Subject: Boss head clamp for our overhead stirrers

Hello,

We sell overhead stirrers to teaching and research laboratories and need our own boss head clamp: the cross clamp that fixes a stirrer's horizontal arm to the upright rod of a stand. We expect to need 15,000 a year.

Customers own all sorts of stands, so both the stand side and the arm side must take any round rod from 6 to 16 mm. Rods must go in from the side, because the top of a stand is often out of reach. The two rods must cross at 90 degrees within 1 degree, or the stirring shaft rubs on the flask.

Our heaviest stirrer weighs 5 kg, with its weight up to 300 mm along the arm from the clamp. That load only goes on rods of 12 mm and up. We want a threefold reserve against sliding down the stand and a quarter in hand against tipping. Stirrers run for days unattended, so a setting must stay put.

People set it up with one gloved, often wet hand while the other holds the motor. No tools, please, and no more than 100 N from a thumb. Stands are packed side by side in fume cupboards, so keep it under 220 mm long when open for the largest rod. It should weigh less than 300 g.

It lives indoors at 5 to 40 °C and is wiped with water, detergent or 70% ethanol. It is not autoclaved. Users should be able to take it apart by hand to clean it.

It should cost us no more than 8 euros to make. We have a general machine shop with sheet metal and plastics departments, and regular suppliers of forgings, extrusions, turned parts, castings of all kinds, pressings, surface finishes and standard hardware.

Regards,
Product manager, laboratory equipment

## Design

**What the clamp has to hold**

- Weight: 5 kg is about 50 N. Threefold reserve means 150 N along the stand rod.
- Tipping: 50 N × 300 mm = 15 N m. With a quarter in hand, 19 N m. This is the hard case.
- Range: the clamping member must travel about 12 mm between a 6 mm and a 16 mm rod, and further to let the large one in.

**Two jaws, back to back**

1. **One rigid body with two open jaws at right angles.** A swivel between two single clamps would add a third joint that must hold 15 N m, and it would lose the fixed 90 degrees. Closed holes would be stiffer, but rods could not enter from the side.

2. **A screw for each jaw, on one common axis.** A quick cam would need about 12 mm of throw to cover the range. An M8 screw covers it in about 9.5 turns. Its lead angle of 3.2 degrees locks itself at rest; under vibration this is to be tested. The screws enter from opposite ends and press both rods toward the middle. The rod centres are then at most 24 mm apart, and the arm's moment passes from seat to seat through the middle.

3. **Each half is a teardrop section with its own spine.** The back is round, R14, and two flats meet in a ridge 27.9 mm from the axis. The slot opens through the round side and leaves the ridge as the spine. The halves are a quarter turn apart, so each rod seat runs on along the other half's ridge. That makes it about 40 mm long at its apex, in a body with a 28 mm round back, and the length resists tipping.

**A seat that a dry rod can climb into**

4. **A right-angled V, turned so that its lower flank is a 30 degree ramp.** A rod laid in the slot rests on the floor, and the screw pushes it up the ramp. Between ramp and screw tip it jams only if friction exceeds tan 30° = 0.58. A symmetrical V has a 45 degree ramp and jams at tan 22.5° = 0.41, which dry metal can reach. Its lip would also lean out further and cut the mouth from 17.5 to about 11 mm.

5. **The floor lies 6.5 mm from the screw axis.** A 6 mm rod on it has its centre 3.5 mm off the axis, level with the edge of the tip's flat (radius 3.4 mm), so it is pushed almost straight. With a floor 2 mm deeper, the tip's corner would press the rod down instead. A seated 16 mm rod still clears the floor.

6. **A plain flat tip, no pressure pad.** Seated rods lie 0.4 to 2.2 mm off the screw axis, within the flat. Two flanks and a flat hold the rod square at any diameter.

**Grip from a thumb**

7. **Tighten to 2 N m.** With friction of 0.15, the screw gives 2,000 / (0.20 + 0.62 + 0.34) ≈ 1,700 N; the terms in mm are thread lead, thread friction and tip friction. The flanks carry 0.87 and 0.50 of that and the tip all of it, so friction along the rod is 0.15 × 2.37 × 1,700 ≈ 600 N. For tipping I estimate 23 N m at friction of 0.1, still to be tested.

8. **A barrel to spin and one wing to tighten.** On a bare 28 mm barrel, 2 N m needs 2,000 / 14 = 143 N of friction from a wet glove. The wing reaches 28.6 mm from the axis. Pressed at 24 mm, square to its length, it needs 83 N.

9. **The knob slides over the thread's boss.** The end wall is 11 mm thick, under 1.5 diameters of thread. A boss 20 mm in diameter and 20 mm long brings the thread to nearly 23 mm. The knob's sleeve covers it, so the boss adds no length. The same 41 mm knob placed behind the boss would make the open clamp 232 mm long.

10. **The knob's rim is the inward stop.** It lands on the end wall with the tip 5.5 mm from the V's apex, measured along the screw. A 6 mm rod is gripped 1.6 mm before that, and in an empty jaw the tip stops short of the V, by only 0.2 mm at the ramp. As the screw's length may vary by 0.6 mm either way, a long one can strike the ramp: its reach beyond the rim must come down by about 0.5 mm.

**Metal for the spine**

11. **Aluminium A356, heat treated to T6.** With fresh grease (friction 0.1), a firm 2.5 N m gives about 2,970 N. On a 16 mm rod this acts 16 mm from the spine's centroid. Bending less direct tension gives 2,970 × (16.2 × 13.9 / 7,800 − 1 / 280) ≈ 75 MPa at the ridge. I estimate 110 MPa at the R5 root of the slot, still to be tested. As cast, A356 yields at about 90 MPa; in T6, at 180 or more. The body weighs about 130 g. In iron it would weigh some 350 g and break the mass limit alone.

**Making 15,000 a year at the price**

- **Body: gravity die cast.** Milling it from a 42 × 42 × 116 mm block would turn about three quarters of the metal into chips. Pressure die casting suits thin walls; here the end walls are 11 mm and the spine is thicker, and trapped gas would blister in heat treatment. The die asks for 2 degrees of draft on floor and end walls, and rounded inside corners. It also forms the raised letters that mark the jaws.
- **Only the working faces are cut.** The Vs are milled, because a rod on drafted flanks would lean by more than the 1 degree allowed. They carry 1.5 mm of stock at the screw axis, and R2 in the apex for the cutter. The bosses are drilled and tapped. Then the body is tumbled and powder coated with its threads and Vs masked.
- **Knob: PA6-GF30, injection moulded over the screw's head.** This saves an insert and a joining step. A round hub on six ribs takes the hexagon at any angle. An 11 mm recess lets the mould seal on the head's bearing face, clear of the thread.
- **Screw: bought.** ISO 4017 M8 × 65, zinc plated, threaded to the head.

**Putting it together**

1. Mould a knob over each of two screws.
2. Clear chips and powder from the body's threads; grease the screws.
3. Start one screw in its boss. The 9 mm lead, 8 mm deep, guides it. Wind it in until the sleeve passes over the boss.
4. Do the same at the other end.
5. Try both jaws on 6 and 16 mm rods.

**Check against the brief**

- Rods of 6 to 16 mm, from the side: met. Mouth 17.5 mm; the tip has 1.6 mm of travel left on a 6 mm rod.
- Crossing at 90 ± 1 degree: to be tested; the Vs are milled square to each other.
- Sliding, 150 N: to be tested; calculated at 600 N.
- Tipping, 19 N m: to be tested; estimated at 23 N m, but only about 15.6 with no friction on the rod. If it falls short, the seats must be longer.
- Setting stays for days: to be tested with a running stirrer; the thread locks itself at rest, and needs a light friction brake if it works loose.
- Thumb force under 100 N: to be tested; 83 N pressed square to the wing's length, but about 101 N if the thumb gets no grip on the wing's slanted side. The wing must therefore grow by 1 mm; pressed that much farther out, it needs about 96 N.
- Length under 220 mm: met, 192 mm with both jaws open for 16 mm rods.
- Mass under 300 g: met, 225 g.
- Wiping and temperature: 5 to 40 °C met, as PA6 and the metals serve well beyond it. Water and 70% ethanol spare aluminium and PA6, but the screw can rust where its zinc wears off at the tip; if a wipe test shows that, it must be stainless. Detergents to be tested, as bleach and strong alkali attack the aluminium in the bare Vs and where the coat is worn.
- No tools, and apart by hand: met; each screw has its own knob and winds right out. After washing it needs fresh grease, as a dry thread clamps less. Use with one hand in a wet glove is to be tested.
- 8 euros: not costed; suppliers' quotes are needed before release. The single casting, the few cut faces, the standard screw and the moulded-on knob serve it.

Points still open, and what I do to limit them:

- With no outward stop, a screw can be wound out by mistake. It needs one that comes off by hand for cleaning.
- The knobs look alike, and loosening the wrong one drops the motor. Even with the arm jaw facing up, a loosened arm can tip out, because the motor's weight lies far outside the jaw. The marks are on the body, as the knobs can change places in cleaning: a raised A on the spine of the arm jaw and an S on that of the stand jaw, each 12 mm high. The instructions explain the letters and say to hold the motor before loosening either knob. The jaws are otherwise alike, so with the rods in each other's jaws the letters mislead, and holding the motor is the only guard. That isn't enough: each jaw must get a catch that keeps a loosened rod in.
- Coat in the Vs would bed in under the first load, and new clamps would need tightening again. As a setting must stay put for days, the Vs are masked like the threads; their bare aluminium then has to pass the detergent test too.
- Forced to 4 N m, the slot's root may come close to yield. The temper therefore has to be checked by hardness on each lot, and the spine made deeper if the root yields in the load test.

design.py (build123d, millimetres) builds the pieces and their assembly, and ends with product, the parts list, where each made piece names the folder of its shop programs. Its other words: bodies: what moves as one, the first standing still; joins: how the copies of a body hold; joints: a tree, each at 0 in the pose drawn; stops: copies that meet at the end of a range; order: each copy with the way it comes from, and how far; show: about six seconds of the product at work; carries: the load of its use; yearly: how many are made in a year; spec: the ratings, loads, sizes and flows of such a product.

FILE: design.py
"""Boss head clamp: a cast body with two crossed jaws, each closed by a screw with a wing knob."""
import math

from build123d import *


# Screw: ISO 4017 M8 x 65, class 8.8, greased
THREAD, PITCH, TIP_CHAMFER = 8, 1.25, 0.6
SCREW_LENGTH = 65
HEAD_FLATS, HEAD_HEIGHT = 13, 5.3  # without its chamfers

# Body: two halves of teardrop section, a quarter turn apart; lengths count from its middle
BACK_R = 14  # round back, shared by the knobs
RIDGE, RIDGE_R = 29, 1  # from the axis to where the two flats would meet
END = 38  # outer face of an end wall, at its boss
WALL = 27  # its inner face
EDGE_R, JAW_EDGE_R = 0.5, 0.3  # as cast; round the jaws, as tumbled
DRAFT = 2  # on both faces of an end wall, and on a jaw's floor
BOSS_D, BOSS_ROOT_R = 20, 0.8
BOSS_LENGTH = 20
LEAD_D, LEAD_DEPTH, LEAD_POINT = 9, 8, 118  # drilled mouth that guides the screw; its cone is the thread's countersink

# Jaw: takes rod 12 (12 to 12.7) and any rod of 6 to 16. Its right-angled V is milled square to the screw, so the tip bears flat
APEX, APEX_DROP, APEX_R = 1, 0.7, 2  # the V's apex: from the middle, and from the axis toward the spine
RAMP = 30  # the V's lower flank rises from the floor gently enough for a dry rod to climb it
FLOOR = 6.5  # top of the spine: so near the axis that the tip's end, not its chamfer, drives a 6 mm rod that lies on it
FLOOR_R = 5
STOCK = 1.5  # cast on both flanks at the screw's axis; their draft makes it 0.5 to 2
LAND, LAND_ANGLE = 26.5, 42  # blunts the thin edge where the ramp runs out along the other half's ridge
ROD = 12

# Marks: a raised block letter on the spine's flat beside each jaw, its top toward the jaw's mouth
LETTER_WIDTH, LETTER_HEIGHT, LETTER_RISE = 8, 12, 0.6
LETTER_X, LETTER_DROP = 20, 11  # its centre: from the body's middle, and down the flat from the round back
ARM_LETTER = (0, 2.5, 4, 3), (0, -3.5, 4, 5)  # the gaps that make an A of a rectangle: centre and size
STAND_LETTER = (1, 2.5, 6, 3), (-1, -2.5, 6, 3)  # and an S

# Knob: heights count from its rim
KNOB_LENGTH, KNOB_DRAFT, KNOB_EDGE_R = 41, 1.5, 0.6
WING, WING_R = 30, 1.2
WING_HEIGHT, WING_SLOPE = 10, 32  # where the slope leaves the wing's point, and its rise toward the barrel
WING_WALL, POCKET_R = 3.5, 0.5
SLEEVE_D = 22
CAP_WALL, CORE_DRAFT = 2.5, 0.5
HUB_D, HUB_LENGTH, RIB = 18.5, 7.5, 1.6  # round hub on six ribs, which takes the screw's head at any angle
SHUT_OFF_D = 11  # recess under the head, where the mould seals on its bearing face, clear of the thread
REACH = 31.5  # of the screw's tip beyond the rim

ROLL = 45
STAND_GAP, ARM_GAP = 3, 6.5  # from each rim to its end wall
STAND_WING, ARM_WING = 3, 48  # each wing's turn from its half's ridge
AXIS_HEIGHT = RIDGE * (1 - RIDGE_R / BACK_R) * math.cos(math.radians(ROLL)) + RIDGE_R

UPRIGHT = Align.CENTER, Align.CENTER, Align.MIN
HANGING = Align.CENTER, Align.CENTER, Align.MAX
CROSSED = Rot(90, 0, 180)  # from the body's half on +x to the other
VEE = Pos(APEX, APEX_DROP) * Rot(0, 0, RAMP)  # the V on +x: x runs down its ramp, -y along its lip, z along the rod
CAST_VEE = VEE * Pos(STOCK, -STOCK) * Location((0, 0, 0), (1, 1, 0), DRAFT * math.sqrt(2))


def tan(degrees):
    return math.tan(math.radians(degrees))


def teardrop(radius, point, nose):
    """A circle drawn out to a rounded point on +y."""
    y = radius**2 / point
    x = math.sqrt(radius**2 - y**2)
    with BuildSketch() as section:
        with BuildLine():
            FilletPolyline((x, y), (0, point), (-x, y), radius=nose)
            ThreePointArc((-x, y), (0, -radius), (x, y))
        make_face()
    return section.sketch


def crossed(shape):
    """The same feature in the body's other half."""
    return shape.mirror(Plane.YZ).mirror(Plane((0, 0, 0), z_dir=(0, 1, 1)))


def groove(vee):
    """The room between a V and its end wall."""
    with BuildPart() as room:
        with BuildSketch(Plane(vee)) as outline:
            Rectangle(END, END, align=(Align.MIN, Align.MAX))
            fillet(outline.vertices().sort_by_distance((0, 0))[0], APEX_R)
        extrude(amount=RIDGE + 1, both=True)
        split(bisect_by=Plane((WALL, 0, 0), z_dir=(1, 0, tan(DRAFT))), keep=Keep.BOTTOM)
    return room.part


def jaw_slot(vee):
    """The room of the jaw on +x. It opens toward -y; floor and end wall close in toward +z by their draft."""
    with BuildPart() as slot:
        add(groove(vee))
        floor = Plane((0, FLOOR, 0), z_dir=(0, 1, tan(DRAFT)))
        split(bisect_by=floor, keep=Keep.BOTTOM)
        at_ramp, *_, at_wall = slot.faces().filter_by(floor).edges().sort_by(Axis.X)
        fillet(at_ramp, APEX_R)
        fillet(at_wall, FLOOR_R)
    return slot.part


def outside_edges(part):
    """The sharp, convex edges of a solid."""
    found = []
    for edge in part.edges():
        normals = [face.normal_at(edge @ 0.5) for face in part.faces() if any(edge.is_same(e) for e in face.edges())]
        step = normals[0] - normals[-1]
        if step.length > 0.3 and not part.is_inside(edge @ 0.5 + step * 0.05):
            found.append(edge)
    return ShapeList(found).sort_by(Axis.X)


def letter(gaps):
    """A mark for the jaw on +x. It stands along the die's pull, so that it leaves the die."""
    flat = Plane((LETTER_X, 0, 0), x_dir=(-1, 0, 0), z_dir=(0, BACK_R, math.sqrt(RIDGE**2 - BACK_R**2)))
    with BuildPart() as mark:
        with BuildSketch(Plane(flat.location * Pos(0, -LETTER_DROP, BACK_R - LETTER_RISE))):
            Rectangle(LETTER_WIDTH, LETTER_HEIGHT)
            for x, y, width, height in gaps:
                with Locations((x, y)):
                    Rectangle(width, height, mode=Mode.SUBTRACT)
        extrude(amount=2 * LETTER_RISE, dir=(0, 1, 1))  # half of it is sunk in the spine
    return mark.part


def make_body(finished=True):
    slot, top, overlap = jaw_slot(VEE if finished else CAST_VEE), END + BOSS_LENGTH, WALL - FLOOR_R - 1
    with BuildPart() as half:
        with BuildSketch(Plane.ZY.offset(-top)):
            add(teardrop(BACK_R, RIDGE, RIDGE_R))
        extrude(amount=top + overlap)
        with BuildSketch() as shoulder:  # round the boss
            Polygon((END, BOSS_D / 2), (top, BOSS_D / 2), (top, RIDGE), (END - (RIDGE - BOSS_D / 2) * tan(DRAFT), RIDGE), align=None)
            fillet(shoulder.vertices().sort_by_distance((0, 0))[0], BOSS_ROOT_R)
        revolve(axis=Axis.X, mode=Mode.SUBTRACT)
        add([slot, crossed(slot), crossed(groove(CAST_VEE))], mode=Mode.SUBTRACT)  # it ends on the other jaw's V
        fillet(outside_edges(half.part).filter_by_position(Axis.X, WALL + FLOOR_R, top), EDGE_R)
        if finished:
            fillet(outside_edges(half.part), JAW_EDGE_R)
            with Locations(Plane.YZ.offset(top)):
                Hole(THREAD / 2, top - overlap)
                Hole(LEAD_D / 2, LEAD_DEPTH)
            with Locations(Plane.YZ.offset(top - LEAD_DEPTH)):
                Cone(0, LEAD_D / 2, LEAD_D / 2 / tan(LEAD_POINT / 2), align=HANGING, mode=Mode.SUBTRACT)
        split(bisect_by=Plane(CROSSED * VEE * Pos(0, 0, -LAND) * Rot(0, -LAND_ANGLE, 0)))
        with BuildSketch(Plane.YZ):  # in the middle, the other half takes over this side of the round back
            Polygon((-RIDGE, RIDGE), (-RIDGE, -RIDGE), (FLOOR / 2, -RIDGE), (FLOOR / 2, -FLOOR / 2), align=None)
        extrude(amount=overlap, both=True, mode=Mode.SUBTRACT)
    return half.part.fuse(crossed(half.part), letter(ARM_LETTER), crossed(letter(STAND_LETTER)), tol=0.001)


def make_screw():
    with BuildPart() as screw:
        with BuildSketch():
            RegularPolygon(HEAD_FLATS / 2, 6, major_radius=False)
        extrude(amount=HEAD_HEIGHT)
        Cylinder(THREAD / 2, SCREW_LENGTH, align=HANGING)
        chamfer(screw.edges().sort_by(Axis.Z)[0], TIP_CHAMFER)
    return screw.part


SCREW_IN_KNOB = Pos(0, 0, SCREW_LENGTH - REACH)


def make_knob():
    ceiling = Plane.XY.offset(KNOB_LENGTH - CAP_WALL)
    slope = Plane((0, WING, WING_HEIGHT), z_dir=(0, tan(WING_SLOPE), 1))
    wing_top = WING_HEIGHT + (WING - BACK_R / 3) * tan(WING_SLOPE)
    with BuildPart() as pocket:
        with BuildSketch() as outline:
            add(teardrop(BACK_R, WING, WING_R))
            offset(amount=-WING_WALL, kind=Kind.INTERSECTION)
            Circle(SLEEVE_D / 2 + WING_WALL, mode=Mode.SUBTRACT)
            fillet(outline.vertices(), POCKET_R)
        extrude(amount=wing_top, taper=CORE_DRAFT)
        split(bisect_by=slope.offset(-CAP_WALL), keep=Keep.BOTTOM)  # the pocket's floor follows the slope
    with BuildPart() as knob:
        with BuildSketch():  # wing
            add(teardrop(BACK_R, WING, WING_R))
        extrude(amount=wing_top, taper=KNOB_DRAFT)
        split(bisect_by=slope, keep=Keep.BOTTOM)
        fillet(knob.faces().filter_by(slope).edges().filter_by_position(Axis.Y, BACK_R / 3 + 0.1, WING), KNOB_EDGE_R)
        Cone(BACK_R, BACK_R - KNOB_LENGTH * tan(KNOB_DRAFT), KNOB_LENGTH, rotation=(0, 0, 90), align=UPRIGHT)  # barrel
        rim, *_, cap = knob.faces().sort_by(Axis.Z)
        fillet(rim.edges() + cap.edges(), KNOB_EDGE_R)
        with BuildSketch():  # sleeve over the body's boss
            Circle(SLEEVE_D / 2)
        extrude(amount=ceiling.origin.Z, taper=CORE_DRAFT, mode=Mode.SUBTRACT)
        add(pocket.part, mode=Mode.SUBTRACT)
        with BuildSketch(ceiling):  # hub and ribs
            Circle(HUB_D / 2)
            with PolarLocations(0, 3, angular_range=180):
                Rectangle(SLEEVE_D + 1, RIB)
        extrude(amount=-HUB_LENGTH, taper=CORE_DRAFT)
        fillet(knob.edges().filter_by_position(Axis.Z, ceiling.origin.Z - 0.01, ceiling.origin.Z + 0.01), POCKET_R)
        with Locations(SCREW_IN_KNOB):
            add(make_screw(), mode=Mode.SUBTRACT)
            Cylinder(SHUT_OFF_D / 2, HUB_LENGTH, align=HANGING, mode=Mode.SUBTRACT)
    return knob.part


def knob_place(gap, wing):
    """A knob on the body's +x end."""
    return Plane((END + gap, 0, 0), x_dir=(0, 0, -1), z_dir=(1, 0, 0)).location * Rot(0, 0, wing)


LYING = Pos(0, 0, AXIS_HEIGHT) * Rot(-ROLL, 0, 0)
STAND_KNOB = LYING * CROSSED * knob_place(STAND_GAP, STAND_WING)
ARM_KNOB = LYING * knob_place(ARM_GAP, ARM_WING)

if __name__ == "__main__":
    body, knob, screw = make_body(), make_knob(), make_screw()
    assembly = Compound(children=[
        LYING * body,  # Body-1
        STAND_KNOB * knob,  # Knob-1
        ARM_KNOB * knob,  # Knob-2
        STAND_KNOB * SCREW_IN_KNOB * screw,  # Screw-1
        ARM_KNOB * SCREW_IN_KNOB * screw,  # Screw-2
    ])

TURN = 360 / PITCH  # degrees a millimetre
OPEN_GAP = 17  # a 16 mm rod passes the tip
OUT_GAP = REACH + BOSS_LENGTH - LEAD_DEPTH + 1  # the screw is off its thread
SPIN_TORQUE, TIGHT_TORQUE = 30, 2000  # N mm; the second gives 1700 N at the tip
TIGHT_TURN, SLACK_TURN = 30, 90  # degrees each way from where the tip touches the rod
WEIGHT, RATED_LOAD, ARM_LENGTH = 2.2, 50, 300  # N; N, at so many mm along the arm
THUMB = 24  # from the axis to where the wing is pressed


def rod_centre(rod):
    """Of a rod that lies in the V on +x."""
    return (VEE * Pos(rod / 2, -rod / 2)).position


def gripping_gap(rod):
    """The rim's distance from the end wall when the tip touches that rod."""
    return rod_centre(rod).X + rod / 2 + REACH - END


def screw_joint(name, gap, way):
    """From off its thread to the rim on the end wall. The thread locks itself; the wing clears the bench only when lifted."""
    return {"name": f"{name} screw", "type": "screw", "on": "body", "moves": f"{name} knob", "at": [0, 0, AXIS_HEIGHT], "axis": [way, 0, 0],
            "pitch": PITCH, "range": [(gap - OUT_GAP) * TURN, gap * TURN], "comes_out": True, "lifted": True}


def jaw_acts(name, copy, jaw, knob, gap, holding, force):
    """Open a jaw, put its rod in and tighten it; then slacken it and slide the rod out. The barrel is spun, the wing gives the torque."""
    wide, touch = round((gap - OPEN_GAP) * TURN), round((gap - gripping_gap(ROD)) * TURN)
    tight, slack = touch + TIGHT_TURN, touch - SLACK_TURN
    flank = (WING - THUMB) * math.tan(math.asin(BACK_R / WING))
    barrel, ahead, behind = (list((knob * Pos(at)).position) for at in (
        (0, 1 - BACK_R, 0.8 * KNOB_LENGTH), (flank, THUMB, WING_HEIGHT / 2), (-flank, THUMB, WING_HEIGHT / 2)))

    def turning(act, at, curve, *more):
        return {"act": act, "joint": f"{name} screw", "from": curve[0][0], "to": curve[-1][0], "grip": f"Knob-{copy}", "at": at, "hold": "Body-1",
                "by": [[f"Screw-{copy}", "Body-1"], "grease", *more], "curve": curve, "source": "worked"}

    def carrying(act, travel):
        return {"act": act, "mate": "rod 12", "at": list((jaw * Pos(rod_centre(ROD))).position), **holding,
                "by": ["weight"], "curve": [[0, force], [travel, force]], "source": "worked"}

    return [
        turning(f"open {name} jaw", barrel, [[0, SPIN_TORQUE], [wide, SPIN_TORQUE]]),
        carrying(f"seat {name} rod in its jaw", BACK_R + ROD / 2),
        turning(f"close {name} jaw", barrel, [[wide, SPIN_TORQUE], [touch, SPIN_TORQUE]]),
        turning(f"tighten {name} knob", behind, [[touch, SPIN_TORQUE], [tight, TIGHT_TORQUE]], "rod between tip and V"),
    ], [
        turning(f"slacken {name} knob", ahead, [[tight, 0.65 * TIGHT_TORQUE], [touch, SPIN_TORQUE], [slack, SPIN_TORQUE]], "rod between tip and V"),
        carrying(f"slide {name} rod out of its jaw", BACK_R + RIDGE),
    ]


# The clamp is carried to the stand rod; the stirrer is carried to the clamp, which the stand holds, and comes off first.
ONTO_STAND, OFF_STAND = jaw_acts("stand", 1, LYING * CROSSED, STAND_KNOB, STAND_GAP, {"grip": "Body-1"}, WEIGHT)
ARM_IN, ARM_OUT = jaw_acts("arm", 2, LYING, ARM_KNOB, ARM_GAP, {"hold": "Body-1"}, RATED_LOAD)

# In use the stand rod is upright and the arm jaw faces up: the stirrer's weight acts toward that jaw's floor
STIRRER = {"on": "Body-1", "newtons": RATED_LOAD, "way": list((Rot(-ROLL, 0, 0) * Pos(0, 1, 0)).position),
           "at": list((LYING * Pos(rod_centre(ROD)) * Pos(0, 0, ARM_LENGTH)).position)}

product = {
    "name": "Boss head clamp",
    "yearly": 15000,
    "pieces": {
        "Body": {"folder": "body", "material": "aluminium A356", "finish": "#7fa3b8 paint"},  # A356-T6, heat treated at the foundry; threads and Vs are masked from the coat
        "Knob": {"folder": "knob", "material": "PA6-GF30", "finish": "#7fa3b8 plastic"},
        "Screw": {"bought": f"ISO4017 M{THREAD}x{SCREW_LENGTH}", "finish": "zinc steel"},
    },
    "bodies": {"body": ["Body-1"], "stand knob": ["Knob-1", "Screw-1"], "arm knob": ["Knob-2", "Screw-2"]},
    "joins": [["Knob-1", "Screw-1", "overmould"], ["Knob-2", "Screw-2", "overmould"]],
    "joints": [screw_joint("stand", STAND_GAP, 1), screw_joint("arm", ARM_GAP, -1)],
    "stops": [{"joint": "stand screw", "at": STAND_GAP * TURN, "between": ["Knob-1", "Body-1"]},
              {"joint": "arm screw", "at": ARM_GAP * TURN, "between": ["Knob-2", "Body-1"]}],
    "order": [
        {"put": ["Body-1"]},
        {"group": "stand knob", "steps": [{"put": ["Screw-1"]}, {"put": ["Knob-1"], "from": [-1, 0, 0], "travel": KNOB_LENGTH}]},
        {"put": ["@stand knob"], "from": [-1, 0, 0], "travel": REACH + BOSS_LENGTH},
        {"group": "arm knob", "steps": [{"put": ["Screw-2"]}, {"put": ["Knob-2"], "from": [1, 0, 0], "travel": KNOB_LENGTH}]},
        {"put": ["@arm knob"], "from": [1, 0, 0], "travel": REACH + BOSS_LENGTH},
    ],
    "show": [
        {"move": {"stand screw": (STAND_GAP - OPEN_GAP) * TURN, "arm screw": (ARM_GAP - OPEN_GAP) * TURN}, "seconds": 3},
        {"move": {"stand screw": (STAND_GAP - gripping_gap(ROD)) * TURN}, "seconds": 1.5},
        {"move": {"arm screw": (ARM_GAP - gripping_gap(ROD)) * TURN}, "seconds": 1.5},
    ],
    "carries": [{"on": ["Body-1"], "newtons": RATED_LOAD}],  # its moment of 15 N m stands under "loads"
    "spec": {
        "grams": 225,
        "mates": [["Body-1", "rod 12"]],  # each jaw takes this rod, and opens to 16
        "wetted": [],  # nothing touches the sample
        "meets": ["water", "ethanol"],
        "range_c": [5, 40],
        "loads": [{"joint": "stand screw", "newton_metres": 2.5}, {"joint": "arm screw", "newton_metres": 2.5}, STIRRER],
        "acts": ONTO_STAND + ARM_IN + ARM_OUT + OFF_STAND,
    },
}
